We run a city's sewers and repair our own machines. We need a tethered, wheeled inspection robot with a camera mast, to survey large pipes without sending people in.

1. Quantity: 120 a year, for us and partner utilities.
2. It works in round pipes of 700 mm bore and up. At its lowest the lens is no more than 540 mm above the floor, and it can be raised by at least 250 mm. The height may stay fixed for a whole run.
3. It is lowered level on ropes through a clear opening of 1,000 mm. Two people lift it from the van: 40 kg at most.
4. It drives at 20 m/min on the level and pulls 150 N of tether there. It goes up and down 25 degree slopes at any camera height, dry or flooded. It rides over 40 mm of debris, and a ledge under its belly must not strand it.
5. Full-HD picture with 10x optical zoom. The camera follows a pipe joint all round, again and again, at 20 degrees per second or more, and looks 120 degrees away from straight ahead.
6. IP68 at 10 m of water.
7. The deck carries 480 N of equipment on level runs. A stuck machine is pulled out backwards with 1,500 N.
8. On later machines without the mast, the deck must be able to rise by 100 mm. Supply no drive for that now.
9. Our reels give 48 V DC, 10 A at most, and one data pair, through a keyed six-pin M20x1.5 bulkhead connector. Steady running takes no more than 230 W.
10. Our workshops change bearings, seals and tyres within a working day, with ordinary tools and standard spares.
11. Price aim: EUR 15,000 without the reel.
12. The maker has machining, sheet-metal, welding, moulding and electronics shops, and outside suppliers of castings, forgings, plastics, rubber and coatings.

# The design

**What the pipe and the slope ask**

I size everything at 32 kg, or 314 N, and at 794 N with the deck loaded. A 25 degree slope takes 314 × sin 25° = 133 N. The tether on the level takes 150 N plus a little rolling resistance, so at this weight the tether sets the drive. The slope also sets the balance, because a camera on a mast at the nose wants to tip the machine forwards.

The largest wheels that suit the pipe are best for debris. I take a stock pneumatic tyre, 9x3.50-4, which is 230 mm across and 82 wide. Two axles 252 mm apart and a track of 360 let it steer by skidding. With a friction of 0.6, turning on the spot needs 0.6 × 314 × 0.126 = 24 N m. That is 66 N a side, or 7.6 N m at the wheels of each side.

**Driving six wheels from a narrow hull**

One motor across the hull at each large wheel would be simple. But a suitable 42 mm gear motor is 116 mm long without its shaft, and the hull's bay is 88 wide. It would also take four motors. I use one motor a side, laid lengthwise, one ahead of the middle axles and one behind. Each gives 6.5 N m at 70 rpm. A stock 15:30 bevel pair turns this into 13 N m at 35 rpm on the middle axle, and I count on 12 after losses. Spur gears of 42 teeth, with an idler between each pair, carry it to the end axles. Both sides together push with 24 / 0.115 = 209 N, at 35 × 0.723 = 25 m/min.

The middle axle is there anyway, so it gets a wheel. Its 114 mm tyre hangs 19 mm below the hull, so a ledge over 30 mm wide meets a driven tyre before the belly. The end hubs carry 132 mm tyres beside the large wheels. Two of that size would collide on axles 126 apart, hence the smaller middle pair.

The large wheel stands far out. Two 6003 bearings, 34 mm apart, carry each axle, and the outer one takes (180 − 52) / 34 = 3.8 times the wheel's load. If half the loaded weight lands on one wheel, that is 397 × 3.8 = 1.5 kN. Scrubbing sideways in a turn, with 0.6 × 397 = 238 N at the ground, adds 238 × 115 / 34 = 0.8 kN. The static rating is about 3.25 kN. The axle's weakest section is the hub's keyway, with about 360 mm³: (397 × 77 + 238 × 115) / 360 = 161 MPa. The keyway's notch and the reversal at each turn come on top, so 420 stainless steel still needs a fatigue sum before release; it can be hardened under the bearings and the seal.

At 120 machines a year I don't want to pay for dies; only the six small tyres need moulds. The hull is milled from 6061 billet, and each side's axle seats are bored in one set-up, because they set the gear centres. A casting would save metal, but it needs a pattern and still needs all that boring.

**Keeping the nose down to size, and the tail heavy**

The mast must gain at least 250 mm. One sliding stage could just do that: with the lens as low as here, the outer tube could be about 340 mm long, and the centres of its guide pads would be some 310 mm apart when down and 60 when up. I still use two stages, of 200 and 100 mm, because the pipes go up from 700 mm and a higher lens sees more of the large ones. They give 300 mm from a 310 mm outer tube, and leave 62 and 54 mm between the centres of the front and rear pads. The price is one more tube and collar. The tubes are 50, 44 and 37 mm square, in 6063, and run on acetal pads. Shims chosen pad by pad take up the tolerance of the extrusions. A motor would allow changes during a run, but nobody asks for that, and it adds cost and seals. Each stage is therefore drawn out by hand and clamped by a cam lever. The mast is open at its foot and drains.

With the mast down I estimate the centre of mass 108 mm behind the front axle and 160 high. Drawing the mast out lifts it to about 191, so the machine tips at atan(108 / 191) = 29 degrees. That depends on the tail, a 2.8 kg block of stainless steel. In aluminium it would weigh 0.95 kg, and the limit would fall to about 25 degrees, with nothing in hand.

The towing eye is on this tail. A pull of 1,500 N, 76 mm above the lower edge, loads each upper M5 screw with about 1.0 kN.

**A deck that can rise later**

The deck is a scissor frame of laser-cut stainless steel, folded flat and held by the mast bracket. Its slots give 54 mm of travel, so without the bracket the arms can lift from 22 to 170 mm. A plain tray would be stiffer, but it could not rise.

**Looking round a joint**

A pan-and-tilt neck would have to move both axes to follow a joint. I put the first axis along the pipe, so one turning fork does it, and a drum tilts in the fork. A slip ring makes the roll endless. The drum tilts 135 degrees each way. At that angle the line of sight passes the lamp plate 109 mm from the roll axis, and the plate reaches no further than 82.

Both axes use the same 16 mm gear motor, 0.5 N m at 11 rpm. Gears of 17 and 38 teeth give the roll about 1.0 N m and 30 degrees per second. The fork and camera weigh 1.8 kg; 15 mm off the axis they need 0.26 N m, and the seal takes some more. A belt from 18 to 32 teeth gives the tilt about 0.7 N m and 37 degrees per second. The drum needs under 0.1 N m plus its seals. Each axis has a slip clutch, pressed by a 515 N disc spring, so a knock reaches the gearbox with no more than 0.6 N m. One double-row 3004 bearing carries the fork. If the head meets a wall sideways with the drive's peak, 48 / 0.115 = 417 N, 156 mm ahead of that bearing, it sees 65 N m; its maker must confirm that.

**Water, wires and light**

Ten metres of water is 1 bar. Hull and head are filled with dry gas, and the shaft seals have a lip each way, so they also hold if the gas is lost. The camera's glass goes in from inside, against a lip. The head's lead runs inside the deck, clear of wheels and slings, and rises behind the mast as a coil. Six flood lamps and two twin lamps give the light. The zoom camera, modem, motors, bearings and seals are bought.

**Putting it together, and taking it apart**

Each axle is built as a cartridge and screwed into the hull from outside. Gears and circlips go on from inside, then motors, board, tail, lid, deck, mast, head and wheels. A large wheel comes off with three M6 screws, and its rim splits with three M5.

**Check against the brief**

- 700 mm pipe: met, with about 94 mm over the head when the mast is down.
- Lens height: met, 466 mm at its lowest on a flat floor, and 300 mm of lift. In a 700 mm pipe the wheels stand on the curve, which adds about 62 mm, so the lens is about 528 mm above the bottom. That is why the mast's foot is clamped at 80 mm, just above the belly's 77. With the foot at 100 the lens would be at 548 there, and miss the 540.
- 1,000 mm opening: met; 753 by 443 mm has a diagonal of 874. It hangs on four bosses; the rope lengths that keep it level must be set with the ballast in.
- 40 kg: I expect 28 to 32 kg before the extra ballast that flooded slopes need; to be weighed.
- Speed: met on motor ratings, 25 m/min. The 150 N pull is within the drive's 209 N; grip on wet walls is to be tested.
- 25 degree slopes: when dry, the balance holds to 29 degrees by estimate; the grip, which must be at least tan 25° = 0.47, is to be tested. Missed when flooded: with the mast drawn out, water just over the tyres bears about 17 kg of the machine, 130 mm behind the front axle and 118 high. Facing downhill, it then tips at atan((32 × 108 − 17 × 130) / (32 × 191 − 17 × 118)) = 17 degrees. Ballast at the rear wheels must bring this above 25 and keep it there facing uphill too, where more weight in the tail, behind the rear axle, could tip the machine backwards. How much, within the 40 kg, is to be worked out, and at 40 kg the slope takes 392 × sin 25° = 166 N of the drive's 209.
- Debris: 40 mm passes between the large wheels, with 49 mm under the small tyres; climbing over it with the large wheels is to be tested. Ledge: driven middle wheels; to be tested, also on a ridge under 30 mm wide, which can reach the belly between the tyres.
- Camera: met for picture, zoom and angle, and on motor ratings for speeds, with the seals' drag to be measured; but when it looks back and down, its own mast stands in the view. Will you accept that blind spot, or must the head reach further ahead?
- IP68 at 10 m: to be tested.
- Deck load: to be tested. The folded arms lie only 4.3 degrees from flat, so they could thrust with 480 / tan 4.3° = 6.4 kN in all. The mast bracket's share of this, and the strength of the 2 mm slot ends, must be calculated first. Turning on the spot with this load needs about 19 N m a side, or 21 if ballast brings the machine to 40 kg, above the rated 12 but below the 24 N m peak; the motors' heat sets for how long, which isn't worked out yet.
- 1,500 N recovery pull: met at the eye, which DIN 580 rates at 3.4 kN, and the tail screws, where even soft A2 yields only at 3.0 kN. Missed if a single large wheel is caught: its outer bearing takes 1,500 × 3.8 = 5.7 kN against 3.25, so bearings and axle must grow.
- Rising deck: met by geometry, 148 mm.
- Supply: the six-pin M20x1.5 connector is on the tail. The wheel motors are limited to 3 A each, and the whole stays near 7.3 A of the 10. Steady loads add up to about 195 W before losses; 230 W is to be tested.
- Repairs in a day: to be tested. A wheel bearing or its seal means taking off mast, deck and lid, and at the middle axles the drive board too, which is the price of the enclosed gears. Standard spares are missed for the small tyres: they are bonded, and are changed with their hubs. Will you accept hub and tyre as one spare part from us?
- Price: not costed; quotes must settle it. Milled, turned and laser-cut pieces without dies, stock pneumatic tyres and bevel gears, and the hand-set mast serve it.

There is no brake. The drivers short the motors, and gear friction should hold the head, which is to be tried. After a clutch has slipped, that axis must find its home switch again.

With the power cut, the drivers can't short anything, and the machine could run down a slope towards people at the manhole. So each wheel motor has a relay on the drive board that shorts it whenever the tether's power is off. The relay's coil is fed ahead of a diode, because motors turned by the slope could otherwise feed the board and hold the relay open. How fast the machine then creeps at 25 degrees is to be tested.

The model that follows doesn't yet have the extra ballast, or the larger axles and bearings that the recovery pull needs. We can't release it until these are in, and the ballast and the relays have been tried facing up and down a slope, dry and flooded. Nor can we before you accept the small tyres' spare part and settle the blind spot.

design.py (build123d, millimetres) builds the pieces and their assembly, and ends with product, the parts list, where each made piece names the folder of its shop programs. Its other words: bodies: what moves as one, the first standing still; joins: how the copies of a body hold; joints: a tree, each at 0 in the pose drawn; stops: copies that meet at the end of a range; couples: gears, screws, belts and cables; rolls: how it runs on the floor; cables: drawn only; order: each copy with the way it comes from, and how far; show: about six seconds of the product at work; along: threaded on before the wire is fixed; carries: the load of its use; yearly: how many are made in a year; spec: the ratings, loads, sizes and flows of such a product; drives: what moves each axis; tools: tool points with their payload. Part 1 of 4:

FILE: design.py
"""Tethered six-wheel sewer inspection crawler with a telescopic mast and a pan-and-tilt camera head."""

import functools
import math

from build123d import *


# Forward is -y and the robot's left is +x. These turn a piece's own +z to each side.
DOWN, LEFT, RIGHT, FRONT, BACK = (180, 0, 0), (0, 90, 0), (0, -90, 0), (90, 0, 0), (-90, 0, 0)
SIDES = ((1, LEFT), (-1, RIGHT))
PITCH = {2: 0.4, 2.5: 0.45, 3: 0.5, 4: 0.7, 5: 0.8, 6: 1.0, 8: 1.25, 12: 1.75}  # ISO 261 coarse threads
CLEAR = {2: 2.4, 2.5: 2.9, 3: 3.4, 4: 4.5, 5: 5.5, 6: 6.6}  # ISO 273 clearance holes
COUNTERBORE = {3: 6, 4: 7.6, 5: 9.5, 6: 11}
HUB_KEYWAY, KEY_PLAY = {3: 1.4, 5: 2.3}, 0.06  # DIN 6885 depths in the hub, and its D10 width
BACKLASH = 0.07  # of the module, on each spur gear
SEAL_GROOVES = {1: (1.4, 0.77), 1.5: (2, 1.15), 2: (2.7, 1.55)}  # width and depth for each O-ring cord, squeezed 23% between metal faces

# Wheels
AXLE_Z, AXLE_PITCH, WHEEL_X = 115, 126, 180
TYRE_D, TYRE_W, TYRE_BORE, TREAD_DEPTH, TREAD_BLOCKS = 230, 82, 99.4, 3, 45
RIM_D, BEAD_D, RIM_HALF, RIM_FLANGE = 124, 101.6, 37, 4  # 4 inch bead seat
SPOKES, SPOKE_W, RIM_FLOOR, RIM_WEB, RIM_PILOT = 9, 3.5, 9, 6, 28
WHEEL_PCD, TIE_PCD, VALVE_R, VALVE_ANGLE = 56, 83, 38, 80
VALVE_STEM, VALVE_BASE, VALVE_CAP, VALVE_Z = 7.7, 10.5, 9.5, 1  # bent Schrader valve TR87, thread 8V1; its leg lies so far outside the rim's split
VALVE_WAY, VALVE_HOLE, VALVE_SEAT = 12, 10.5, (20, 1.5, 2)  # the seat for its rubber foot: wide, sunk, and deeper than the way
HUB_X, HUB_W, HUB_D, HUB_WALL = 70, 40, 96, 4
HUB_BORE, HUB_SEAT, HUB_END, HUB_BOSS, HUB_PILOT, HUB_WASHER = 17, 101, 123, 30, 42, (8.4, 23, 4)
SMALL_TYRE_D, SMALL_TYRE_W, SMALL_TYRE_RIBS = 132, 38, 24
MIDDLE_TYRE_D = 114  # passes between the small tyres
EXTENDER_D, EXTENDER_L, EXTENDER_GRIP = 72, WHEEL_X - RIM_WEB - HUB_X - HUB_W, 16

# Hull
HULL_X, HULL_FRONT, HULL_REAR, HULL_BOTTOM, HULL_TOP = 55, -178, 198, 77, 147
NOSE_X, NOSE_Y, CHIN_Y, CHIN_Z = 44, -195, -158, 84
BAY_X, BAY_Y, BAY_R, BAY_FLOOR = 44, (-172, 184), 9, 81
CORD_D, CORD_OFFSET = 2, 2.6  # lid and tail seals
LID_T, LID_FRONT = 6, -184
LID_TOP = HULL_TOP + LID_T
DOME_X, DOME_FRONT, DOME_REAR, DOME_TOP, DOME_CEILING = 32, -75, 129, 175, 171.5
RAIL_SCREW_X, RAIL_SCREW_Y = 51, (-160, -96, -64, -32, 32, 64, 96, 160)
RAIL_SCREWS = [(s * RAIL_SCREW_X, y) for s in (1, -1) for y in RAIL_SCREW_Y]
LID_SCREWS = [(x, y) for x in (20, -20) for y in (BAY_Y[0] - 7.5, BAY_Y[1] + 7.5)]
FILL_VALVE_Y, MODEM_Y, WIRE_WAY_D, WIRE_WAY_Z = 176, 104, 22, 127
LEAD_D, CLIP_REACH, CLIP_R, CLIP_T, CLIP_WASHER = 6, 10.5, 4.2, 2.4, (4.3, 12, 1)  # the head's lead, and its clip under the coil

# Tail, of solid stainless steel to balance the mast and the head
TAIL_T, TAIL_BOTTOM, TAIL_TOP, TAIL_GRIP, TAIL_ROOM, TAIL_ROOM_Z = 54, 81, 175, 16, (54, 48, 22), 114
TAIL_END = HULL_REAR + TAIL_T
TAIL_SCREWS = [(x, z) for x in (36, -36) for z in (92, 138)]
TETHER_Z, EYE_Z, EYE_STUD, REAR_CAMERA, TAIL_SOCKET, REAR_BOSS = 101, 157, 20.5, (-18, 126), (17, 211), (234, 160)

# Wheel drives
AXLE_D, AXLE_SHOULDER, AXLE_END, AXLE_RELIEF = 15, 91, 122.5, 8
END_AXLE_IN, MIDDLE_AXLE_IN = 29.5, 12.5
CARRIER_X, CARRIER_D, CARRIER_FLANGE_D, CARRIER_FLANGE, CARRIER_PCD, CARRIER_END = 47, 42, 60, 4, 51, 99.5
AXLE_BEARING, AXLE_SEAL = (17, 35, 10), (22, 32, 7)  # 6003, two of them 34 apart; DIN 3760
AXLE_SPACING = AXLE_SHOULDER - CARRIER_X - 2 * AXLE_BEARING[2]
GEAR_MODULE, GEAR_TEETH, GEAR_X, GEAR_W, IDLER_BUSH = 1.5, 42, 32, 11, (10, 14, 10)
GEAR_KEY_X, BEVEL_KEY_X, HUB_KEY_X, MOTOR_KEY_Z, IDLER_SEAL_X = 39, 23, 112, 13, 51
GEAR_KEY_L, HUB_KEY_L = 12, 18
BEVEL_MODULE, BEVEL_TEETH, BEVEL_FACE, BEVEL_WHEEL_FRONT, BEVEL_PINION_FRONT, BEVEL_HUB_END = 2, (15, 30), 10, 10, 21, 50
PINION_BEARING, PINION_BEARING_Y = (17, 35, 14), 33  # 3003, double row
PINION_CLIP_Y = PINION_BEARING_Y + PINION_BEARING[2]
MOTOR_X, MOTOR_Y, MOUNT_FRONT, MOUNT_T, MOUNT_Z, MOUNT_TOP = 5, 54, 31.5, 14, 90, 143
MOUNT_X, MOUNT_HALF, MOUNT_SCREW_X, MOUNT_SHIFT, MOUNT_PIN_OUT = 3, 28, 23.5, 4.5, 3
MOUNT_Y, FLANGE_T = MOUNT_FRONT + MOUNT_T / 2, MOTOR_Y - MOUNT_FRONT - MOUNT_T
FLANGE_SIZE, FLANGE_GRIP, FLANGE_SCREWS = 48, 2.8, [(x, y) for x in (14, -14) for y in (20, -20)]
DRIVE_MOTOR = dict(d=42, gear=48, can=58, encoder=10, pilot=25, pcd=35, holes=4, thread=4, shaft=10, reach=24)
BOARD_SIZE, BOARD_HOLES, BOARD_STANDOFF, BOARD_T = (54, 132), [(x, y) for x in (13, -13) for y in (-40, 40)], 8, 1.6
RELAY_SIZE, RELAY_SPOTS = (12.7, 29, 15.7), [(-15, 15.5), (-15, -15.5)]  # they short the wheel motors when the power is off

# Deck: the folded and parked scissor frame
DECK_X, DECK_FRONT, DECK_REAR, DECK_SHEET, DECK_TOP, DECK_BEND_R, DECK_CORNER = 44, -183, 150, 2, 216, 3, 4
RAIL_TOP, RAIL_REAR, RAIL_FOOT_X, RAIL_BEND_R, PLATFORM_BOTTOM = 181, 168, 56, 2, 184
ROD_Y, ROD_Z, SLOT_END, ROLLER_T = (-154, 136), (171, 193), (-100, -70), 1.5
ROD_HALF, ARM_T, ARM_W, DECK_PLAY = 35, 3, 16, 0.4  # arms and rollers have this play on each side of the bent sheets
ROD_END, ROLLER_X = DECK_X - DECK_SHEET - DECK_PLAY, DECK_X + DECK_PLAY
SPACER_T = ROD_END - ROD_HALF - ARM_T
ARM_L = math.hypot(ROD_Y[1] - ROD_Y[0], ROD_Z[1] - ROD_Z[0])
ARM_ANGLE = math.degrees(math.atan2(ROD_Z[1] - ROD_Z[0], ROD_Y[1] - ROD_Y[0]))
BOSS_Y, BOSS_Z, BOSS_GRIP, TONGUE_SCREW = -80, 175.5, 10.6, (-176, 199)
DECK_PLATE_T, DECK_SCREW_X = 1.5, (31, -31)
DECK_SCREWS, DECK_END_SCREWS = [(x, y) for x in DECK_SCREW_X for y in (-160, -90, 30)], [(x, 143) for x in DECK_SCREW_X]

# Mast
MAST_Y, TUBE_R = -248, 2
OUTER_TUBE, MIDDLE_TUBE, TOP_TUBE = (50, 1.5, 80, 390), (44, 2, 100, 419), (37, 2, 238, 438)  # width, wall, foot, top
LIFT_STROKE, EXTENSION = 200, 100
TUBE_SKIN, STOCK_R = 0.5, 3.5  # the sliding tubes are milled to size from 45 and 38 square stock
PAD_D, PAD_T, PEG_D, PEG_L, PAD_STAGGER = 20, 1.15, 8, 1.8, 8
MOUTH_SHIM, FOOT_SHIM = 0.3, 0.25  # chosen pad by pad to suit the tube's bore: 0.05 is left on a milled face, 0.1 in an extruded bore
PEG_PRESS, PAD_RAMP, TUBE_LEAD_IN = 0.08, (2, 0.65), 0.5
GUIDE_PLAY = (0.6, 0.2)  # of a collar round the tube that slides in it: sideways, and the way that the lever closes it
OUTER_PAD_Z, MIDDLE_PAD_Z, FOOT_PAD_RISE = 376, 406, 14
STUD_X, STUD_D, STUD_T, STUD_PEG = 13.5, 6, 1.2, 4
VENT_X, VENT_Z = 19, 145
BRACKET_X, BRACKET_BOTTOM, BRACKET_TOP, BRACKET_SEAT, BRACKET_CHAMFER = 45, 103, 217, 8, 4
BRACKET_SCREWS = [(x, z) for x in (37, -37) for z in (110, 135)]
BAND_Z, BAND_H, BAND_T, BAND_BAR, BAND_SCREW_X, BAND_SCREW_Y = (112, 201), 11, 4, 9, 10.5, -202
COLLAR_BAND, COLLAR_SHALLOW, COLLAR_DEEP, COLLAR_WALL, COLLAR_SCREWS = 10, 15, 29, 3, [(y, z) for y in (13, -13) for z in (-16, -24)]
LUG_OUT, LUG_FRONT, LUG_REAR, CLAMP_OUT, CLAMP_DROP, COLLAR_SLIT, BAND_SLIT = 17, -9, 17.5, 11, 7.5, 2.5, 1.5
LEVER_W, CAM_R, LOBE_R, LOBE_OFFSET, PAST_CENTRE, LEVER_PIN_D, LEVER_OPEN = 12, 6, 4.5, 3, 4, 7, 40
CAP_FLANGE, CAP_SPIGOT, CAP_SCREW_XY = 3, 14, 10.8
CAP_SIDE_Z = MIDDLE_TUBE[3] + COLLAR_BAND + 2.75  # the heads of the cap's side screws stop on the upper collar

# Head. Its pieces have z forward from the lamp plate's face, and y up from the roll axis.
HEAD_Y, HEAD_Z = -293, 466
PLATE_X, PLATE_TOP, PLATE_BOTTOM, PLATE_T, PLATE_BOSS, PLATE_BACK_BOSS = 63, 77, -45, 11, 11, 3
FLOOD_LAMPS = [(s * x, y) for s in (1, -1) for x, y in ((22, 56), (51, 33), (49, -29))]
PLATE_SCREWS = [(0, 70)] + [(s * x, y) for s in (1, -1) for x, y in ((39, 56), (57.5, 20), (57.5, -13), (37, -40))]
PLATE_NOTCHES, PLATE_CHAMFER, FLOOD_D, FLOOD_DEPTH, PLATE_GRIP = (-29, -14, 1, 16, 31), 1.5, 18, 7, 8
BLOCK_X, BLOCK_TOP, BLOCK_BOTTOM, BLOCK_FLANGE, BLOCK_BACK, HEAD_SOCKET_Y, HEAD_VALVE = 24, 62, -25, 4, -75, 49, (14, 24)
ROLL_BEARING, ROLL_SEAL, SNAP_RING = (20, 42, 16), (22, 32, 5), (38.6, 43.2, 1.5)  # 3004, two rows in O arrangement: it bears the head's tilting moment
ROLL_BEARING_Z, BACK_BOSS_R, BLOCK_COLLAR = -PLATE_T, 24, (54, 2)
ROLL_SHOULDER, SNAP_RING_Z, SNAP_GROOVE = ROLL_BEARING_Z + ROLL_BEARING[2], ROLL_BEARING_Z - SNAP_RING[2], SNAP_RING[2] + 0.1
HEAD_MODULE, PINION_TEETH, ROLL_TEETH, HEAD_GEAR_W = 1, 17, 38, 6
PINION_BORE, PINION_FLAT = 3.04, 1.02  # on a 3 mm shaft with a flat at 2.5
ROLL_MOTOR_Y = HEAD_MODULE * (PINION_TEETH + ROLL_TEETH) / 2
HEAD_MOTOR = dict(d=16, gear=15, can=20, encoder=5, pilot=6, pcd=11, holes=2, thread=2, shaft=3, flat=2.5, reach=15)
SUPPORT_BEARING = (6, 10, 3)  # MR106, at the free end of each head motor's pinion or pulley
CLUTCH_BORE, CLUTCH_FLAT, CLUTCH_T, CLUTCH_TAB = 12, 5.25, 1.5, (17, 5.5)  # a greased slip clutch on each head axis
DISC_SPRING, DISC_FITTED = (12.2, 25, 0.7), 1.15  # DIN 2093 C25, 1.6 high when free: 515 N, so pan slips at 1.25 N m and tilt at 1.05
CLUTCH_STACK = CLUTCH_T + DISC_FITTED
ROLL_GEAR_Z, ROLL_SEAT_Z, SPINDLE_END, ROLL_PLATE_Z, ROLL_PLATE_T, ROLL_POSTS = -20.5, ROLL_BEARING_Z - 0.05, -25.5, -29, 3, ((16, 26), (-16, 26))
SLIP_RING_SCREWS, HOME_R, SPINDLE_FLANGE, SPINDLE_PCD = ((9.2, 0), (-9.2, 0)), 14.5, (44, 4), 35
ROTOR_STUB, DRIVE_SLEEVE = (5, 4.5), (4, 6, 18)  # the slip ring's rotor, and the soft tube that turns it
SPINDLE_BORE, SLEEVE_ROOM, SLEEVE_GRIP_Z = 5.8, 8, (-16.5, -8.5)  # the tube floats in the wide end of the spindle's bore, and is gripped in its waist
GAS_WAY_W, GAS_WAY_R = 2, 3.8  # a groove through that waist lets the gas fill pass from the head block to the fork
HOME_LEAD, TILT_HOME_R = (-7.5, HOME_R), 30
BLOCK_BOARD_Y, BLOCK_BOARD_HOLES = 47.5, ((15.5, -5.5), (-15.5, -5.5))
FORK_BACK, FORK_X, FORK_Y, FORK_GAP_X, FORK_GAP_Z, FORK_TIP, FORK_TIP_X, FORK_FRONT = 12, 34, 29, 26, 61, 132, 47, 143
TILT_Z, TILT_RANGE, FORK_BEVEL, GRIP_GROOVES = 109, 135, 11, (2, 5, 8)
BELT_PITCH, BELT_TEETH, BELT_W, BELT_LAND, BELT_BACK, BELT_X = 3, 67, 6, 0.38, 0.8, 35.3  # HTD 201-3M-06
PULLEY_TEETH, PULLEY_W, PULLEY_FLANGE, PULLEY_GROOVE = (18, 32), BELT_W + 0.4, 0.7, (1.9, 1.25)
PULLEY_R, PULLEY_X = [n * BELT_PITCH / (2 * math.pi) for n in PULLEY_TEETH], BELT_X - 0.2
BELT_RUNS = BELT_PITCH * BELT_TEETH - math.pi * sum(PULLEY_R)
BELT_CENTRES = (BELT_RUNS + math.sqrt(BELT_RUNS ** 2 - 8 * (PULLEY_R[1] - PULLEY_R[0]) ** 2)) / 4
TILT_MOTOR_Z = TILT_Z - BELT_CENTRES
TILT_MOTOR_X, MOTOR_ROOM_X, SUPPORT_X, SLIDE_W, SLIDE_Z, SLIDE_TRAVEL = 29, 22, 41.8, 20, (27.2, 56), 0.7  # the tilt motor slides to tension the belt
SLIDE_SCREWS = ((5.5, 31), (-5.5, 31))
TILT_BEARING, TILT_BEARING_X, TILT_SEAL = (12, 21, 5), 29.8, (12, 18, 3)  # 6801
TRUNNION_IN, TRUNNION_SET_X, TRUNNION_SEAL_X, TRUNNION_SHOULDER, TRUNNION_BORE = 16.8, 19.4, 23.3, (14.8, 36), 6.5
TILT_CLUTCH_X, DRIVE_TRUNNION_END, WIRE_TRUNNION_END, FLEX_X = 42.4, 47.2, 43.5, 40
TILT_LUG, COVER_WALL, LAMP_WAY = (13, 19, 31), 1.8, (4.6, 14, 52)  # the lug's radii and half angle; the lamp leads' groove
COVER_SCREWS, COVER_SEAT_X, STATUS_Z = [(y, z) for y in (23.5, -23.5) for z in (19, 71.5, 124)], 38, 24
HEAD_BOARD_SIZE, HEAD_BOARD_Z, HEAD_BOARD_LIFT = (31, 68), 62, 2
HEAD_BOARD_HOLES = [(y, z) for y in (9.5, -9.5) for z in (65, 91)]
LAMP_X, LAMP_SCREW_Y, LAMP_CAP_T, LAMP_CAP_GRIP, PURGE_Z = 36.5, 20.5, 10, 6, 137.5
DRUM_R, DRUM_X, DRUM_FRONT, DRUM_FACET, DRUM_SPLIT, DRUM_CHAMFER = 45, 25, 40, 41.5, -14, 2.5
DRUM_SCREWS, DRUM_SCREW_SEAT = [(x, y) for x in (19, -19) for y in (30, -30)], -7
BEZEL, BEZEL_SEAT, BEZEL_BOND, LASER_Y = (42, 27, 2), 38.4, 0.1, 31
WINDOW, GLASS = (29, 19, 4), (33, 24, 3)
GLASS_Z, GLASS_PLAY, GASKET_T, GASKET_FITTED, RETAINER_T = 33, 0.2, 1.5, 1.2, 2
LIP_Z, RETAINER_SCREWS = GLASS_Z + GLASS[2] + GASKET_FITTED, [(x, y) for x in (8, -8) for y in (16, -16)]
CAMERA_X, CAMERA_SIDE, CAMERA_REAR, CAMERA_SCREWS = 16, -10, -26, [(x, y) for x in (-5, 11) for y in (14, -14)]
CAMERA_PLATE_T, CAMERA_EARS, CAMERA_PLATE_SCREWS = 3, (58, 8.4), ((0, 24.5), (0, -24.5))
CAMERA_FLOOR = CAMERA_REAR - CAMERA_PLATE_T
CAMERA_BOARD_SIZE, CAMERA_BOARD_Z, CAMERA_BOARD_HOLES = (32, 40), -9, ((-12, 0), (12, -8))


# Features that many pieces share. Holes start at the current locations and go along their -z.

def profile(*points):
    """A half section (radius, z) to be revolved about Z."""
    with BuildSketch(Plane.XZ) as half:
        with BuildLine():
            Polyline(*points, close=True)
        make_face()
    return half.sketch


def outline(*corners):
    """A flat face through corners (x, y) or (x, y, radius)."""
    with BuildSketch() as flat:
        with BuildLine():
            Polyline(*[c[:2] for c in corners], close=True)
        make_face()
        for x, y, radius in (c for c in corners if len(c) > 2):
            fillet(flat.vertices().sort_by_distance((x, y, 0))[0], radius)
    face = flat.sketch.face()
    return face if face.normal_at().Z > 0 else -face


def both_sides(*corners):
    """The corners of the +x half, followed by their mirror images."""
    return [*corners, *((-c[0], *c[1:]) for c in reversed(corners))]


def span(x, y, z, mode=Mode.ADD):
    """A block between limits."""
    with Locations((sum(x) / 2, sum(y) / 2, sum(z) / 2)):
        Box(abs(x[1] - x[0]), abs(y[1] - y[0]), abs(z[1] - z[0]), mode=mode)


def rod(d, z0, z1, mode=Mode.ADD):
    with Locations((0, 0, (z0 + z1) / 2)):
        Cylinder(d / 2, abs(z1 - z0), mode=mode)


def hole(d, depth):
    rod(d, -depth, 0, Mode.SUBTRACT)


def tapped(size, engaged):
    """A blind thread for a screw that enters so far, with the tap drill running on below it."""
    depth = round(engaged + 1.6 * PITCH[size], 1)
    hole(round(size - PITCH[size], 2 if size < 3 else 1), round(depth + 1.6 * PITCH[size], 1))
    hole(size, depth)


def counterbored(size, sink, depth):
    hole(CLEAR[size], depth)
    hole(COUNTERBORE[size], sink)


def countersunk(size, depth):
    """For ISO 10642 heads."""
    hole(CLEAR[size], depth)
    Cone(0, 1.12 * size, 1.12 * size, align=(Align.CENTER, Align.CENTER, Align.MAX), mode=Mode.SUBTRACT)


def hub_keyway(bore, width, z0, z1):
    """DIN 6885 keyway in a hub, on +x."""
    span((0, bore / 2 + HUB_KEYWAY[width]), (-(width + KEY_PLAY) / 2, (width + KEY_PLAY) / 2), (z0, z1), Mode.SUBTRACT)


def key_floor(shaft, width):
    return shaft / 2 - 0.6 * width


def shaft_keyway(shaft, width, length, z):
    """DIN 6885 keyway for a form A key, on +x; its P9 width grips the key."""
    extrude(Location((key_floor(shaft, width), 0, z), LEFT) * slot(length, width - 0.02), amount=width, mode=Mode.SUBTRACT)


def polar(radius, degrees):
    return radius * math.cos(math.radians(degrees)), radius * math.sin(math.radians(degrees))


def tooth_half_angle(module, teeth, radius, backlash):
    """Half the angle that a 20 degree involute tooth spans at a radius."""
    base = module * teeth / 2 * math.cos(math.radians(20))
    involute = lambda angle: math.tan(angle) - angle
    pressure = math.acos(base / max(radius, base))
    return math.degrees((math.pi * module / 2 - backlash) / (module * teeth) + involute(math.radians(20)) - involute(pressure))


@functools.cache
def gear_face(module, teeth):
    """An involute spur gear with a tooth on +x."""
    pitch, step = module * teeth / 2, 360 / teeth
    root, tip = pitch - 1.25 * module, pitch + module
    start = max(pitch * math.cos(math.radians(20)), root + 0.3 * module)
    radii = (start, (start + tip) / 2, tip)
    half = [tooth_half_angle(module, teeth, r, BACKLASH * module) for r in radii]
    foot = half[0] + math.degrees(0.15 * module / root)
    edges = []
    for middle in (k * step for k in range(teeth)):
        rising, falling = ([polar(r, middle + way * a) for r, a in zip(radii, half)] for way in (-1, 1))
        edges += [Edge.make_line(polar(root, middle - foot), rising[0]), Edge.make_three_point_arc(*rising),
                  Edge.make_three_point_arc(rising[2], polar(tip, middle), falling[2]), Edge.make_three_point_arc(*falling[::-1]),
                  Edge.make_line(falling[0], polar(root, middle + foot)),
                  Edge.make_three_point_arc(polar(root, middle + foot), polar(root, middle + step / 2), polar(root, middle + step - foot))]
    return Face(Wire(edges))


@functools.cache
def rounded(width, height, radius):
    with BuildSketch() as flat:
        RectangleRounded(width, height, radius)
    return flat.sketch.face()


@functools.cache
def slot(length, width):
    with BuildSketch() as flat:
        SlotOverall(length, width)
    return flat.sketch.face()


def cut(face, place, depth):
    """A pocket of that outline, from the place along its -z."""
    extrude(place * face, amount=-depth, mode=Mode.SUBTRACT)


def seal_groove(path, cord, place):
    """For an O-ring that is laid along a face's outline."""
    width, depth = SEAL_GROOVES[cord]
    inner, outer = (path.outer_wire().offset_2d(s * width / 2) for s in (-1, 1))
    extrude(place * Face(outer, [inner]), amount=depth, dir=-Plane(place).z_dir, mode=Mode.SUBTRACT)


# Hull

def hull_outline(front):
    return outline(*both_sides((NOSE_X - 3, front), (NOSE_X, front + 3), (NOSE_X, HULL_FRONT, 6.5), (HULL_X - 3, HULL_FRONT), (HULL_X, HULL_FRONT + 3),
                               (HULL_X, HULL_REAR - 3), (HULL_X - 3, HULL_REAR)))


def bay_outline(grow=0.0):
    return Pos(0, sum(BAY_Y) / 2) * rounded(2 * (BAY_X + grow), BAY_Y[1] - BAY_Y[0] + 2 * grow, BAY_R + grow)


AXLES = [(s, way, y) for s, way in SIDES for y in (-AXLE_PITCH, 0, AXLE_PITCH)]
IDLERS = [(s, way, y) for s, way in SIDES for y in (-AXLE_PITCH / 2, AXLE_PITCH / 2)]


def make_hull():
    with BuildPart() as hull:
        extrude(Pos(0, 0, HULL_BOTTOM) * hull_outline(NOSE_Y), amount=HULL_TOP - HULL_BOTTOM)
        span((-HULL_X, HULL_X), (NOSE_Y, CHIN_Y), (HULL_BOTTOM, CHIN_Z), Mode.SUBTRACT)
        cut(bay_outline(), Pos(0, 0, HULL_TOP), HULL_TOP - BAY_FLOOR - 7)  # drive bay
        cut(rounded(2 * BAY_X, BAY_Y[1] - BAY_Y[0] - 20, BAY_R), Pos(0, sum(BAY_Y) / 2 + 10, BAY_FLOOR + 7), 7)
        for s in (1, -1):  # motor pads, each with a shoulder and a dowel that set the bevel pair
            width = (s * (MOUNT_X - MOUNT_HALF), s * (MOUNT_X + MOUNT_HALF))
            span(width, (s * (3 - MOUNT_FRONT), -s * (MOUNT_FRONT + MOUNT_T)), (BAY_FLOOR, MOUNT_Z))
            span(width, (s * (3 - MOUNT_FRONT), -s * MOUNT_FRONT), (MOUNT_Z, MOUNT_Z + 3))
            with Locations((s * MOUNT_X, -s * MOUNT_Y, MOUNT_Z)):
                hole(3.97, 10 - MOUNT_PIN_OUT)
                hole(3.8, 10.6 - MOUNT_PIN_OUT)
                with GridLocations(2 * MOUNT_SCREW_X, 0, 2, 1):
                    tapped(4, 7)
        seal_groove(bay_outline(CORD_OFFSET), CORD_D, Pos(0, 0, HULL_TOP))
        with Locations([(x, y, HULL_TOP) for x, y in RAIL_SCREWS + LID_SCREWS]):
            tapped(4, 8)
        with Locations([Location((s * HULL_X, y, AXLE_Z), way) for s, way, y in AXLES]):
            hole(30, HULL_X - BAY_X)
            hole(CARRIER_D, HULL_X - CARRIER_X + 0.1)
            Cone(CARRIER_D / 2, CARRIER_D / 2 + 0.7, 0.7, align=(Align.CENTER, Align.CENTER, Align.MAX), mode=Mode.SUBTRACT)
            with PolarLocations(CARRIER_PCD / 2, 4, 45):
                tapped(4, 6)
        with Locations([Location((s * HULL_X, y, AXLE_Z), way) for s, way, y in IDLERS]):
            hole(12, HULL_X - BAY_X)
            Cone(6, 6.7, 0.7, align=(Align.CENTER, Align.CENTER, Align.MAX), mode=Mode.SUBTRACT)
        with Locations([Location((x, NOSE_Y, z), FRONT) for x, z in BRACKET_SCREWS]):
            tapped(5, 12)
        with Locations([Location((x, HULL_REAR, z), BACK) for x, z in TAIL_SCREWS]):
            tapped(5, 9)
        with Locations(Location((0, HULL_REAR, WIRE_WAY_Z), BACK)):
            hole(WIRE_WAY_D, HULL_REAR - BAY_Y[1])  # wires from the tail
    return hull.part


def make_lid():
    with BuildPart() as lid:
        plan = outline(*both_sides((NOSE_X - 6, LID_FRONT), (NOSE_X, HULL_FRONT, 8.5), (HULL_X - 3, HULL_FRONT), (HULL_X, HULL_FRONT + 3),
                                   (HULL_X, HULL_REAR - 3), (HULL_X - 2.5, HULL_REAR - 0.5)))
        extrude(Pos(0, 0, HULL_TOP) * plan, amount=LID_T)
        extrude(Pos(0, (DOME_FRONT + DOME_REAR) / 2, LID_TOP) * rounded(2 * DOME_X, DOME_REAR - DOME_FRONT, 5), amount=DOME_TOP - LID_TOP)
        chamfer(lid.edges().group_by(Axis.Z)[-1], 1.5)
        cut(rounded(2 * BAY_X, 2 * AXLE_PITCH + 38, BAY_R), Location((0, 0, HULL_TOP), DOWN), 2.5)  # clears the gears
        cut(rounded(2 * DOME_X - 8, DOME_REAR - DOME_FRONT - 12, 4.5), Location((0, (DOME_FRONT + DOME_REAR) / 2 + 2, HULL_TOP), DOWN), DOME_CEILING - HULL_TOP)
        with Locations([(x, y, LID_TOP) for x, y in RAIL_SCREWS + LID_SCREWS]):
            hole(CLEAR[4], LID_T)
        with Locations((0, FILL_VALVE_Y, LID_TOP)):
            hole(8, LID_T)  # M8 for the fill valve
    return lid.part


TAIL_FACE = Location((0, HULL_REAR, 0), FRONT)
TAIL_SOCKET_AT = Pos(*TAIL_SOCKET, TAIL_TOP)
TETHER_AT, REAR_CAMERA_AT, EYE_AT = (Location((x, TAIL_END, z), BACK) for x, z in ((0, TETHER_Z), REAR_CAMERA, (0, EYE_Z)))


def tail_room(grow=0.0):
    return Pos(0, TAIL_ROOM_Z) * rounded(TAIL_ROOM[0] + 2 * grow, TAIL_ROOM[1] + 2 * grow, 8.5 + grow)


def make_tail_cap():
    with BuildPart() as cap:
        extrude(TAIL_FACE * Pos(0, (TAIL_BOTTOM + TAIL_TOP) / 2) * rounded(2 * NOSE_X, TAIL_TOP - TAIL_BOTTOM, 6), amount=-TAIL_T)
        chamfer(cap.edges().group_by(Axis.Y)[-1], 2)
        cut(tail_room(), TAIL_FACE, TAIL_ROOM[2])
        seal_groove(tail_room(CORD_OFFSET), CORD_D, TAIL_FACE)
        for place, d in ((TETHER_AT, 20), (REAR_CAMERA_AT, 16)):  # M20x1.5 and M16x1.5
            with Locations(place):
                hole(d, 14.5)
                hole(d - 1.5, TAIL_T - TAIL_ROOM[2])
        with Locations(TAIL_SOCKET_AT):
            hole(16, 17.5)  # M16x1.5 for the M12 socket
            hole(14.5, TAIL_TOP - TAIL_ROOM_Z - TAIL_ROOM[1] / 2 + 8.5)
        with Locations(EYE_AT):
            tapped(12, EYE_STUD)
        with Locations([Location((s * NOSE_X, *REAR_BOSS), way) for s, way in SIDES]):
            tapped(4, 6)
        with Locations([Location((x, TAIL_END, z), BACK) for x, z in TAIL_SCREWS]):
            counterbored(5, TAIL_T - TAIL_GRIP, TAIL_T)
    return cap.part


# Wheel drives

def make_axle_carrier():
    bore, seal = AXLE_BEARING[1] / 2, AXLE_SEAL[1] / 2
    flange, shoulder, end, r = HULL_X - CARRIER_X, AXLE_SHOULDER - CARRIER_X, CARRIER_END - CARRIER_X, CARRIER_D / 2
    spigot = r - 0.02
    with BuildPart() as carrier:
        revolve(profile((bore + 0.5, 0), (spigot - 0.5, 0), (spigot, 0.5), (spigot, 2.5), (r - 1.2, 2.5), (r - 1.2, 4.5), (spigot, 4.5), (spigot, flange),
                        (CARRIER_FLANGE_D / 2, flange), (CARRIER_FLANGE_D / 2, flange + CARRIER_FLANGE - 0.5), (CARRIER_FLANGE_D / 2 - 0.5, flange + CARRIER_FLANGE),
                        (r - 1, flange + CARRIER_FLANGE), (r - 1, end - 1), (r - 2, end), (13, end), (13, shoulder + AXLE_SEAL[2]), (seal, shoulder + AXLE_SEAL[2]),
                        (seal, shoulder + 0.4), (seal + 0.4, shoulder), (bore, shoulder), (bore, 0.5)), Axis.Z)
        with Locations((0, 0, flange + CARRIER_FLANGE)), PolarLocations(CARRIER_PCD / 2, 4, 45):
            hole(CLEAR[4], CARRIER_FLANGE)
    return carrier.part


def make_ring(bore, outside, width):
    with BuildPart() as ring:
        rod(outside, 0, width)
        rod(bore, 0, width, Mode.SUBTRACT)
    return ring.part


def make_bearing_spacer():
    return make_ring(30, AXLE_BEARING[1] - 0.1, AXLE_SPACING)


def make_axle_sleeve():
    """Between the inner rings, as long as the spacer between the outer ones."""
    return make_ring(AXLE_BEARING[0] + 0.2, 21, AXLE_SPACING)


def axle(inner_end, gear_keys):
    """Along z, with z = 0 on the hull's middle plane. The bearing seat is 17 k6; the circlip groove is to DIN 471."""
    slide, seat, land, hub, groove = AXLE_D / 2 - 0.01, AXLE_BEARING[0] / 2 + 0.005, AXLE_SEAL[0] / 2, HUB_BORE / 2 - 0.01, 7.15
    with BuildPart() as shaft:
        revolve(profile((0, inner_end), (slide - 0.4, inner_end), (slide, inner_end + 0.4), (slide, inner_end + 1.2), (groove, inner_end + 1.2), (groove, inner_end + 2.5),
                        (slide, inner_end + 2.5), (slide, CARRIER_X + 0.2), (seat - 0.4, CARRIER_X + 0.2), (seat, CARRIER_X + 1), (seat, AXLE_SHOULDER), (land - 0.4, AXLE_SHOULDER),
                        (land, AXLE_SHOULDER + 1), (land, HUB_SEAT - 1), (land - 0.4, HUB_SEAT), (hub, HUB_SEAT), (hub, AXLE_END - 0.5), (hub - 0.5, AXLE_END), (0, AXLE_END)), Axis.Z)
        for z in gear_keys:
            shaft_keyway(AXLE_D, 5, GEAR_KEY_L, z)
        shaft_keyway(HUB_BORE, 5, HUB_KEY_L, HUB_KEY_X)
        with Locations((0, 0, AXLE_END)):
            tapped(8, 20.5)
            hole(8.5, AXLE_RELIEF)  # gives the screw a length to stretch
    return shaft.part


def make_end_axle():
    return axle(END_AXLE_IN, [GEAR_KEY_X])


def make_middle_axle():
    return axle(MIDDLE_AXLE_IN, [BEVEL_KEY_X, GEAR_KEY_X])


def make_axle_gear():
    length = CARRIER_X - GEAR_X
    with BuildPart() as gear:
        extrude(gear_face(GEAR_MODULE, GEAR_TEETH), amount=GEAR_W)
        revolve(profile((0, GEAR_W), (12, GEAR_W), (10.1, length), (0, length)), Axis.Z)
        rod(AXLE_D, 0, length, Mode.SUBTRACT)
        Cone(AXLE_D / 2 + 0.3, AXLE_D / 2, 0.3, align=(Align.CENTER, Align.CENTER, Align.MIN), mode=Mode.SUBTRACT)
        with Locations((0, 0, length - 0.15)):
            Cone(AXLE_D / 2, AXLE_D / 2 + 0.3, 0.3, mode=Mode.SUBTRACT)
        hub_keyway(AXLE_D, 5, 0, length)
    return gear.part


def make_idler_gear():
    with BuildPart() as gear:
        extrude(gear_face(GEAR_MODULE, GEAR_TEETH), amount=GEAR_W)
        rod(IDLER_BUSH[1], 0, GEAR_W, Mode.SUBTRACT)
        with Locations((0, 0, GEAR_W - 0.25)):
            Cone(IDLER_BUSH[1] / 2, IDLER_BUSH[1] / 2 + 0.5, 0.5, mode=Mode.SUBTRACT)
    return gear.part


def make_idler_pin():
    """Along z, with z = 0 on the hull's middle plane; pressed into the hull's wall, over an O-ring."""
    journal, press, shoulder = IDLER_BUSH[0] / 2 - 0.02, 6.02, GEAR_X + GEAR_W + 0.3
    with BuildPart() as pin:
        revolve(profile((0, END_AXLE_IN), (journal - 0.4, END_AXLE_IN), (journal, END_AXLE_IN + 0.4), (journal, GEAR_X - 1.4), (4.8, GEAR_X - 1.4), (4.8, GEAR_X - 0.1),
                        (journal, GEAR_X - 0.1), (journal, shoulder), (press - 0.3, shoulder), (press, shoulder + 0.7), (press, IDLER_SEAL_X - 1), (4.8, IDLER_SEAL_X - 1),
                        (4.8, IDLER_SEAL_X + 1), (press, IDLER_SEAL_X + 1), (press, HULL_X), (9, HULL_X), (9, HULL_X + 1.5), (8.5, HULL_X + 2), (0, HULL_X + 2)), Axis.Z)
    return pin.part


def bevel_gear(teeth, mate, front, back, hub_d, bore):
    """A straight bevel gear with its apex at the origin, its hub toward -z and a tooth on +x."""
    module, cone = BEVEL_MODULE, math.atan2(teeth, mate)
    distance, virtual = module * math.hypot(teeth, mate) / 2, teeth / math.cos(cone)
    pitch, small = module * virtual / 2, 1 - BEVEL_FACE / distance

    def on_back_cone(across, rise, shrink=1.0):
        return Vector(distance * math.sin(cone) + rise * math.cos(cone), across, rise * math.sin(cone) - distance * math.cos(cone)) * shrink

    radii = [pitch + k * module for k in (-1.6, -0.8, -0.4, 0, 0.5, 0.95)]
    flank = [polar(r, tooth_half_angle(module, virtual, max(r, pitch - 0.8 * module), 0.2)) for r in radii]
    section = [(-y, x - pitch) for x, y in flank] + [(y, x - pitch) for x, y in reversed(flank)]
    tooth = Solid.make_loft([Wire.make_polygon([on_back_cone(*p, k) for p in section]) for k in (0.998, small + 0.002)], ruled=True)
    heel, toe, rim = on_back_cone(0, -1.3 * module), on_back_cone(0, -1.3 * module, small), on_back_cone(0, -1.9 * module)
    with BuildPart() as gear:
        revolve(profile((bore / 2, -front), (toe.X - 0.3, -front), (toe.X, toe.Z), (heel.X, heel.Z), (rim.X, rim.Z), (hub_d / 2, rim.Z), (hub_d / 2, -back), (bore / 2, -back)), Axis.Z)
        with PolarLocations(0, teeth):
            add(tooth)
    return gear.part


def make_bevel_wheel():
    with BuildPart() as wheel:
        add(bevel_gear(*BEVEL_TEETH[::-1], BEVEL_WHEEL_FRONT, GEAR_X - MOTOR_X, 32, AXLE_D))
        hub_keyway(AXLE_D, 5, -GEAR_X, 0)
    return wheel.part


def make_bevel_pinion():
    """It runs in a bearing of its own, between its shoulder and a circlip; the motor's keyed shaft gives it torque only."""
    seat, groove, bore = PINION_BEARING[0] / 2 + 0.005, 8.1, DRIVE_MOTOR["shaft"] / 2 + 0.02
    with BuildPart() as pinion:
        add(bevel_gear(*BEVEL_TEETH, BEVEL_PINION_FRONT, PINION_BEARING_Y, 22, 2 * bore))
        revolve(profile((bore, -PINION_BEARING_Y), (seat, -PINION_BEARING_Y), (seat, -PINION_CLIP_Y), (groove, -PINION_CLIP_Y), (groove, -PINION_CLIP_Y - 1.1), (seat, -PINION_CLIP_Y - 1.1),
                        (seat, 0.5 - BEVEL_HUB_END), (seat - 0.5, -BEVEL_HUB_END), (bore + 0.4, -BEVEL_HUB_END), (bore, 0.4 - BEVEL_HUB_END)), Axis.Z)
        hub_keyway(DRIVE_MOTOR["shaft"], 3, -BEVEL_HUB_END, 0)
    return pinion.part


def make_motor_mount():
    """Its rear face lies on z = 0, x = 0 is the hull's middle plane, and y is up from the motor's axis."""
    top, bottom, bore = MOUNT_TOP - AXLE_Z, MOUNT_Z - AXLE_Z, PINION_BEARING[1] - 0.01
    with BuildPart() as mount:
        span((MOUNT_X - MOUNT_HALF, MOUNT_X + MOUNT_HALF), (bottom, top), (-MOUNT_T, 0))
        with Locations((MOTOR_X, 0, 0)):
            hole(30, MOUNT_T)
            hole(bore, MOUNT_FRONT + MOUNT_T - PINION_BEARING_Y)
            Cone(bore / 2, bore / 2 + 0.5, 0.5, align=(Align.CENTER, Align.CENTER, Align.MAX), mode=Mode.SUBTRACT)
            with Locations(FLANGE_SCREWS):
                tapped(3, 5.5)
        with Locations([Location((MOUNT_X + s * MOUNT_SCREW_X, top, -MOUNT_T / 2), BACK) for s in (1, -1)]):
            hole(CLEAR[4], top - bottom)
        with Locations([Location((x, top, y - MOUNT_FRONT - MOUNT_T), BACK) for x, y in BOARD_HOLES if y > 0]):
            tapped(3, 6)
        cut(slot(12, 5), Location((MOUNT_X + 4, bottom, -MOUNT_T / 2), FRONT), MOUNT_PIN_OUT + 0.5)  # its end stops on the dowel as the pinion slides into mesh
    return mount.part


def make_motor_flange():
    """The motor's face lies on z = 0. The recess centres it on the pinion's bearing, and clamps that in the mount."""
    bore = PINION_BEARING[1] + 0.02
    with BuildPart() as flange:
        extrude(rounded(FLANGE_SIZE, FLANGE_SIZE, 4), amount=FLANGE_T)
        with Locations((0, 0, FLANGE_T)):
            hole(DRIVE_MOTOR["pilot"] + 0.1, FLANGE_T)
            hole(bore, PINION_CLIP_Y - MOUNT_FRONT - MOUNT_T)
            with Locations(motor_holes(DRIVE_MOTOR)):
                counterbored(4, FLANGE_T - FLANGE_GRIP, FLANGE_T)
            with Locations(FLANGE_SCREWS):
                hole(CLEAR[3], FLANGE_T)
    return flange.part


def make_drive_board():
    with BuildPart() as board:
        extrude(rounded(*BOARD_SIZE, 4), amount=BOARD_T)
        with Locations([(x, y, BOARD_T) for x, y in BOARD_HOLES]):
            hole(3.2, BOARD_T)
    return board.part


# Wheels

def make_wheel_hub():
    """A cup over the axle carrier; the axle's screw pulls its web against the axle's shoulder."""
    r, bore, pilot, seat, end = HUB_D / 2, HUB_BORE / 2, HUB_PILOT / 2 - 0.03, HUB_SEAT - HUB_X, HUB_END - HUB_X
    with BuildPart() as hub:
        revolve(profile((r - HUB_WALL, 0), (r - 0.5, 0), (r, 0.5), (r, SMALL_TYRE_W), (r + 2, SMALL_TYRE_W), (r + 2, HUB_W - 0.5), (r + 1.5, HUB_W), (pilot, HUB_W), (pilot, HUB_W + 3.5),
                        (pilot - 0.5, HUB_W + 4), (HUB_BOSS / 2, HUB_W + 4), (HUB_BOSS / 2, end - 0.5), (HUB_BOSS / 2 - 0.5, end), (bore, end), (bore, seat + 0.3), (bore + 0.3, seat),
                        (r - HUB_WALL - 3, seat), (r - HUB_WALL, seat - 3)), Axis.Z)
        hub_keyway(HUB_BORE, 5, seat, end)
        with Locations((0, 0, HUB_W)), PolarLocations(WHEEL_PCD / 2, 3, 60):
            hole(6, HUB_W - seat)
    return hub.part


def ribbed_tyre(d, taper, rib):
    """A plain band at the inner face, then ribs that fall toward the pipe's wall."""
    r, band, bore = d / 2, 9, HUB_D / 2 + 0.05
    width = math.pi * d / SMALL_TYRE_RIBS * 0.29
    with BuildPart() as groove:
        for z, centre, grow in ((band, r + 0.3, 0), (SMALL_TYRE_W + 1, r - taper + 0.3, 0.4)):
            with BuildSketch(Plane.XY.offset(z)), Locations((centre, 0)):
                Ellipse(rib + grow, width + grow)
        loft(ruled=True)
    with BuildPart() as tyre:
        revolve(profile((bore + 0.35, 0), (r, 0), (r - 0.3, band - 1), (r - taper, SMALL_TYRE_W - 1.5), (r - taper - 1.5, SMALL_TYRE_W), (bore, SMALL_TYRE_W)), Axis.Z)
        with PolarLocations(0, SMALL_TYRE_RIBS):
            add(groove.part, mode=Mode.SUBTRACT)
    return tyre.part


def make_small_tyre():
    return ribbed_tyre(SMALL_TYRE_D, 7, 6)


def make_middle_tyre():
    return ribbed_tyre(MIDDLE_TYRE_D, 3, 3)


def make_hub_extender():
    r, pilot, spigot = EXTENDER_D / 2, HUB_PILOT / 2, RIM_PILOT / 2 - 0.03
    with BuildPart() as extender:
        revolve(profile((11, EXTENDER_L - 8), (pilot, EXTENDER_L - 8), (pilot, 0.5), (pilot + 0.5, 0), (r - 1, 0), (r, 1), (r, EXTENDER_L - 1), (r - 1, EXTENDER_L), (spigot, EXTENDER_L),
                        (spigot, EXTENDER_L + 9.5), (spigot - 0.5, EXTENDER_L + 10), (11, EXTENDER_L + 10)), Axis.Z)
        with Locations((0, 0, EXTENDER_L)):
            with PolarLocations(WHEEL_PCD / 2, 3, 60):
                counterbored(6, EXTENDER_L - EXTENDER_GRIP, EXTENDER_L)
            with PolarLocations(WHEEL_PCD / 2, 3):
                tapped(6, 10)
    return extender.part


def rim_edge():
    """Bead seat and flange of a rim half, outward from the split at z = 0."""
    seat, lip = BEAD_D / 2, RIM_HALF - RIM_FLANGE
    return [(seat - 0.5, 0), (seat, 0.5), (seat, lip), (RIM_D / 2 - 1, lip), (RIM_D / 2, lip + 1), (RIM_D / 2, RIM_HALF - 1), (RIM_D / 2 - 1, RIM_HALF)]


def spoke_window():
    """One of the rim's pockets, about +x."""
    half, outer = 180 / SPOKES, BEAD_D / 2 - 2.8
    with BuildSketch() as window:
        add(outline((SPOKE_W / 2 / math.sin(math.radians(half)), 0), *[(polar(80, s * half)[0] + SPOKE_W / 2 / math.sin(math.radians(half)), polar(80, s * half)[1]) for s in (-1, 1)]))
        Circle(outer, mode=Mode.INTERSECT)
        fillet(window.vertices().sort_by(Axis.X)[0], 6.2)
        fillet([v for v in window.vertices() if abs(math.hypot(v.X, v.Y) - outer) < 0.01 and abs(v.Y) > 1], 8)
    return window.sketch.face()


def valve_way(angle, depth):
    """A rim half's share of the way for the tube's valve, cut into its joint face, with a flat seat for the valve's foot."""
    place, (wide, sunk, deeper) = Rot(0, 0, angle) * Rot(DOWN), VALVE_SEAT
    cut(slot(30, VALVE_WAY), place * Pos(VALVE_R + 15 - VALVE_WAY / 2, 0), depth)
    cut(rounded(12, wide, 3.2), place * Pos(BEAD_D / 2 - sunk + 6, 0), depth + deeper)


def make_outer_rim():
    hub_r, hub_z, dish_r = 17, RIM_HALF - 17, 53
    with BuildPart() as rim:
        with BuildSketch(Plane.XZ):
            with BuildLine():
                Polyline((hub_r, hub_z), (RIM_PILOT / 2, hub_z), (RIM_PILOT / 2, 0.5), (RIM_PILOT / 2 + 0.5, 0), *rim_edge(), (dish_r, RIM_HALF))
                RadiusArc((dish_r, RIM_HALF), (hub_r, hub_z), -75)
            make_face()
        revolve(axis=Axis.Z)
        window = spoke_window()
        for k in range(SPOKES):
            cut(window, Location((0, 0, RIM_HALF), (0, 0, k * 360 / SPOKES)), RIM_HALF - RIM_FLOOR)
        with Locations((0, 0, RIM_FLOOR)):
            with PolarLocations(WHEEL_PCD / 2, 3):
                hole(CLEAR[6], RIM_FLOOR)
            with PolarLocations(TIE_PCD / 2, 3, 360 / SPOKES):
                hole(5, RIM_FLOOR)
            with PolarLocations(VALVE_R, 1, VALVE_ANGLE):
                hole(VALVE_HOLE, RIM_FLOOR)
        valve_way(VALVE_ANGLE, VALVE_WAY / 2 + VALVE_Z)
    return rim.part


def make_inner_rim():
    wall = BEAD_D / 2 - 3
    with BuildPart() as rim:
        revolve(profile((RIM_PILOT / 2, 0), *rim_edge(), (wall + 4, RIM_HALF), (wall, RIM_HALF - 5), (wall, RIM_WEB + 1), (wall - 1, RIM_WEB),
                        (RIM_PILOT / 2 + 0.5, RIM_WEB), (RIM_PILOT / 2, RIM_WEB - 0.5)), Axis.Z)
        with Locations((0, 0, RIM_WEB)):
            with PolarLocations(WHEEL_PCD / 2, 3):
                hole(CLEAR[6], RIM_WEB)
            with PolarLocations(TIE_PCD / 2, 3, -360 / SPOKES):
                hole(CLEAR[5], RIM_WEB)
        valve_way(-VALVE_ANGLE, VALVE_WAY / 2 - VALVE_Z)
    return rim.part


def tyre_section(inset):
    """The tyre's outside, or a line that lies so far inside its tread."""
    r, half, bead = TYRE_D / 2 - inset, TYRE_W / 2, RIM_HALF - RIM_FLANGE
    tread = [(90, half - 0.3), (r - 16 + 0.6 * inset, half - 3.5 - 0.7 * inset), (r - 10 + 0.2 * inset, half - 8.5 - 0.6 * inset), (r - 5, 25), (r - 0.5, 9.5), (r, 0)]
    with BuildSketch(Plane.XZ) as section:
        with BuildLine():
            Polyline((TYRE_BORE / 2, 0), (TYRE_BORE / 2, bead), (RIM_D / 2 + 0.5, bead), (RIM_D / 2 + 1, bead + 3))
            ThreePointArc((RIM_D / 2 + 1, bead + 3), (82, half), tread[0])
            Polyline(*tread)
            mirror(about=Plane.XZ)
        make_face()
    return section.sketch


def make_tyre():
    """Five rows of blocks, between four grooves that run round and wavy grooves across."""
    wave = ((0, 45), (-1.2, 34), (1.2, 25), (-1, 17), (0, 9.5), (-1.6, 0))
    wave = [*wave, *((y, -z) for y, z in wave[-2::-1])]
    with BuildPart() as cross_groove:
        extrude(Plane.YZ.offset(93) * outline(*[(y + 1.2, z) for y, z in wave], *[(y - 1.2, z) for y, z in reversed(wave)]), amount=25)
        revolve(tyre_section(TREAD_DEPTH - 0.4), Axis.Z, mode=Mode.SUBTRACT)
    with BuildSketch(Plane.XZ) as round_grooves:
        with Locations([(TYRE_D / 2, s * z) for s in (1, -1) for z in (9.5, 25)]):
            Rectangle(30, 2.2)
        add(Plane.XZ.to_local_coords(tyre_section(TREAD_DEPTH)), mode=Mode.SUBTRACT)
    with BuildPart() as tyre:
        revolve(tyre_section(0), Axis.Z)
        with BuildSketch(Plane.XZ), Locations((79, 0)):
            RectangleRounded(52, 58, 24)  # the air in the inner tube
        revolve(axis=Axis.Z, mode=Mode.SUBTRACT)
        with Locations([(0, 0, s * (TYRE_W / 2 - 0.6)) for s in (1, -1)]):
            Torus(86, 1.2)  # the rib round each sidewall
        with Locations(Location((TYRE_BORE / 2 - 1, 0, 0), RIGHT)):
            hole(3, 7)  # the valve's passage
        revolve(round_grooves.sketch, Axis.Z, mode=Mode.SUBTRACT)
        with PolarLocations(0, TREAD_BLOCKS, 180 / TREAD_BLOCKS):
            add(cross_groove.part, mode=Mode.SUBTRACT, clean=False)
    return tyre.part

def make_tyre_valve():
    bend, foot = 4.5, TYRE_BORE / 2 - VALVE_R - 0.3
    with BuildPart() as valve:
        with BuildLine(Plane.XZ) as stem:
            FilletPolyline((foot - 5, VALVE_Z), (0, VALVE_Z), (0, 21), radius=bend)
        with BuildSketch(Plane.XY.offset(21)):
            Circle(VALVE_STEM / 2)
        sweep(path=stem.line)
        with Locations(Location((foot - 2.5, 0, VALVE_Z), LEFT)):
            Cone(VALVE_STEM / 2, VALVE_BASE / 2, 5)
        rod(VALVE_CAP, 21, 30)
        fillet(valve.edges().group_by(Axis.Z)[-1], 2)
    return valve.part


# Deck

def make_left_rail():
    web, inside = DECK_X - DECK_SHEET, RAIL_BEND_R
    section = outline((web, RAIL_TOP), (web, LID_TOP, inside + DECK_SHEET), (RAIL_FOOT_X, LID_TOP), (RAIL_FOOT_X, LID_TOP + DECK_SHEET),
                      (DECK_X, LID_TOP + DECK_SHEET, inside), (DECK_X, RAIL_TOP))
    side = Plane.YZ.offset(DECK_X + 1).location
    with BuildPart() as rail:
        extrude(Location((0, RAIL_REAR, 0), FRONT) * section, amount=RAIL_REAR - DECK_FRONT)
        fillet(rail.edges().filter_by(Axis.X).group_by(Axis.Z)[-1] + rail.edges().filter_by(Axis.Z).group_by(Axis.X)[-1], DECK_CORNER)
        cut(slot(SLOT_END[0] - ROD_Y[0] + 8.3, 8.3), side * Pos((SLOT_END[0] + ROD_Y[0]) / 2, ROD_Z[0]), 4)
        with Locations(side * Pos(ROD_Y[1], ROD_Z[0])):
            hole(8.3, 4)
        with Locations(side * Pos(BOSS_Y, BOSS_Z)):
            hole(CLEAR[4], 4)
        with Locations([(RAIL_SCREW_X, y, LID_TOP + DECK_SHEET) for y in RAIL_SCREW_Y]):
            hole(CLEAR[4], DECK_SHEET)
    return rail.part


def make_right_rail():
    with BuildPart() as rail:
        add(mirror(make_left_rail(), about=Plane.YZ, mode=Mode.PRIVATE))
    return rail.part


def make_platform():
    inner, under = DECK_X - DECK_SHEET, DECK_TOP - DECK_SHEET
    section = outline((DECK_X, DECK_TOP, DECK_BEND_R + DECK_SHEET), (DECK_X, PLATFORM_BOTTOM), (inner, PLATFORM_BOTTOM), (inner, under, DECK_BEND_R),
                      (-inner, under, DECK_BEND_R), (-inner, PLATFORM_BOTTOM), (-DECK_X, PLATFORM_BOTTOM), (-DECK_X, DECK_TOP, DECK_BEND_R + DECK_SHEET))
    side = Plane.YZ.offset(DECK_X).location
    with BuildPart() as platform:
        extrude(Location((0, DECK_REAR, 0), FRONT) * section, amount=DECK_REAR - DECK_FRONT)
        fillet(platform.edges().filter_by(Axis.X).group_by(Axis.Z)[0], DECK_CORNER)
        cut(slot(SLOT_END[1] - ROD_Y[0] + 8.3, 8.3), side * Pos((SLOT_END[1] + ROD_Y[0]) / 2, ROD_Z[1]), 2 * DECK_X)
        cut(rounded(20, 13, 1), side * Pos(SLOT_END[1] + 4, ROD_Z[1] + 1.5), 2 * DECK_X)
        for spot, d in (((ROD_Y[1], ROD_Z[1]), 8.3), (TONGUE_SCREW, CLEAR[4])):
            with Locations(side * Pos(*spot)):
                hole(d, 2 * DECK_X)
        for spots, d in ((DECK_SCREWS, 4.2), (DECK_END_SCREWS, CLEAR[3])):  # 4.2 for self-clinching nuts
            with Locations([(x, y, DECK_TOP) for x, y in spots]):
                hole(d, DECK_SHEET)
    return platform.part


def make_deck_plate():
    with BuildPart() as plate:
        extrude(Pos(0, (DECK_FRONT + DECK_REAR) / 2) * rounded(2 * DECK_X - 12, DECK_REAR - DECK_FRONT - 2, 3), amount=DECK_PLATE_T)
        with Locations([(x, y, DECK_PLATE_T) for x, y in DECK_SCREWS + DECK_END_SCREWS]):
            hole(CLEAR[3], DECK_PLATE_T)
    return plate.part


def make_deck_end():
    under = DECK_TOP - DECK_SHEET
    with BuildPart() as end:
        extrude(Location((0, DECK_REAR + 12, 0), FRONT) * outline(*both_sides((DECK_X, 203), (DECK_X, DECK_TOP + 6, 6))), amount=12)
        span((-38, 38), (DECK_REAR - 13, DECK_REAR), (203, under))  # tongue
        with Locations([(x, y, under) for x, y in DECK_END_SCREWS]):
            tapped(3, 4.5)
    return end.part


def make_scissor_arm():
    with BuildPart() as arm:
        with BuildSketch():
            SlotCenterToCenter(ARM_L, ARM_W)
            with GridLocations(ARM_L / 2, 0, 3, 1):
                Circle(4.15, mode=Mode.SUBTRACT)
        extrude(amount=ARM_T)
    return arm.part


def make_cross_rod():
    half = ROD_END
    with BuildPart() as shaft:
        revolve(profile((0, -half), (3.6, -half), (4, 0.4 - half), (4, -ROD_HALF), (5, -ROD_HALF), (5, ROD_HALF), (4, ROD_HALF), (4, half - 0.4), (3.6, half), (0, half)), Axis.Z)
        with Locations(Location((0, 0, half)), Location((0, 0, -half), DOWN)):
            tapped(5, 8.5)
    return shaft.part


def make_slot_roller():
    with BuildPart() as roller:
        revolve(profile((2.6, ROD_END - ROLLER_X), (4, ROD_END - ROLLER_X), (4, 0), (7, 0), (7, ROLLER_T - 0.3), (6.7, ROLLER_T), (2.6, ROLLER_T)), Axis.Z)
    return roller.part


def make_arm_spacer():
    return make_ring(8.2, 14, SPACER_T)


def make_lifting_boss():
    with BuildPart() as boss:
        revolve(profile((2.25, 0), (7.5, 0), (7.5, 7), (12, 7), (12, 13), (11, 14), (4, 14), (4, BOSS_GRIP), (2.25, BOSS_GRIP)), Axis.Z)
    return boss.part


# Mast

MAST_BACK = MAST_Y + OUTER_TUBE[0] / 2
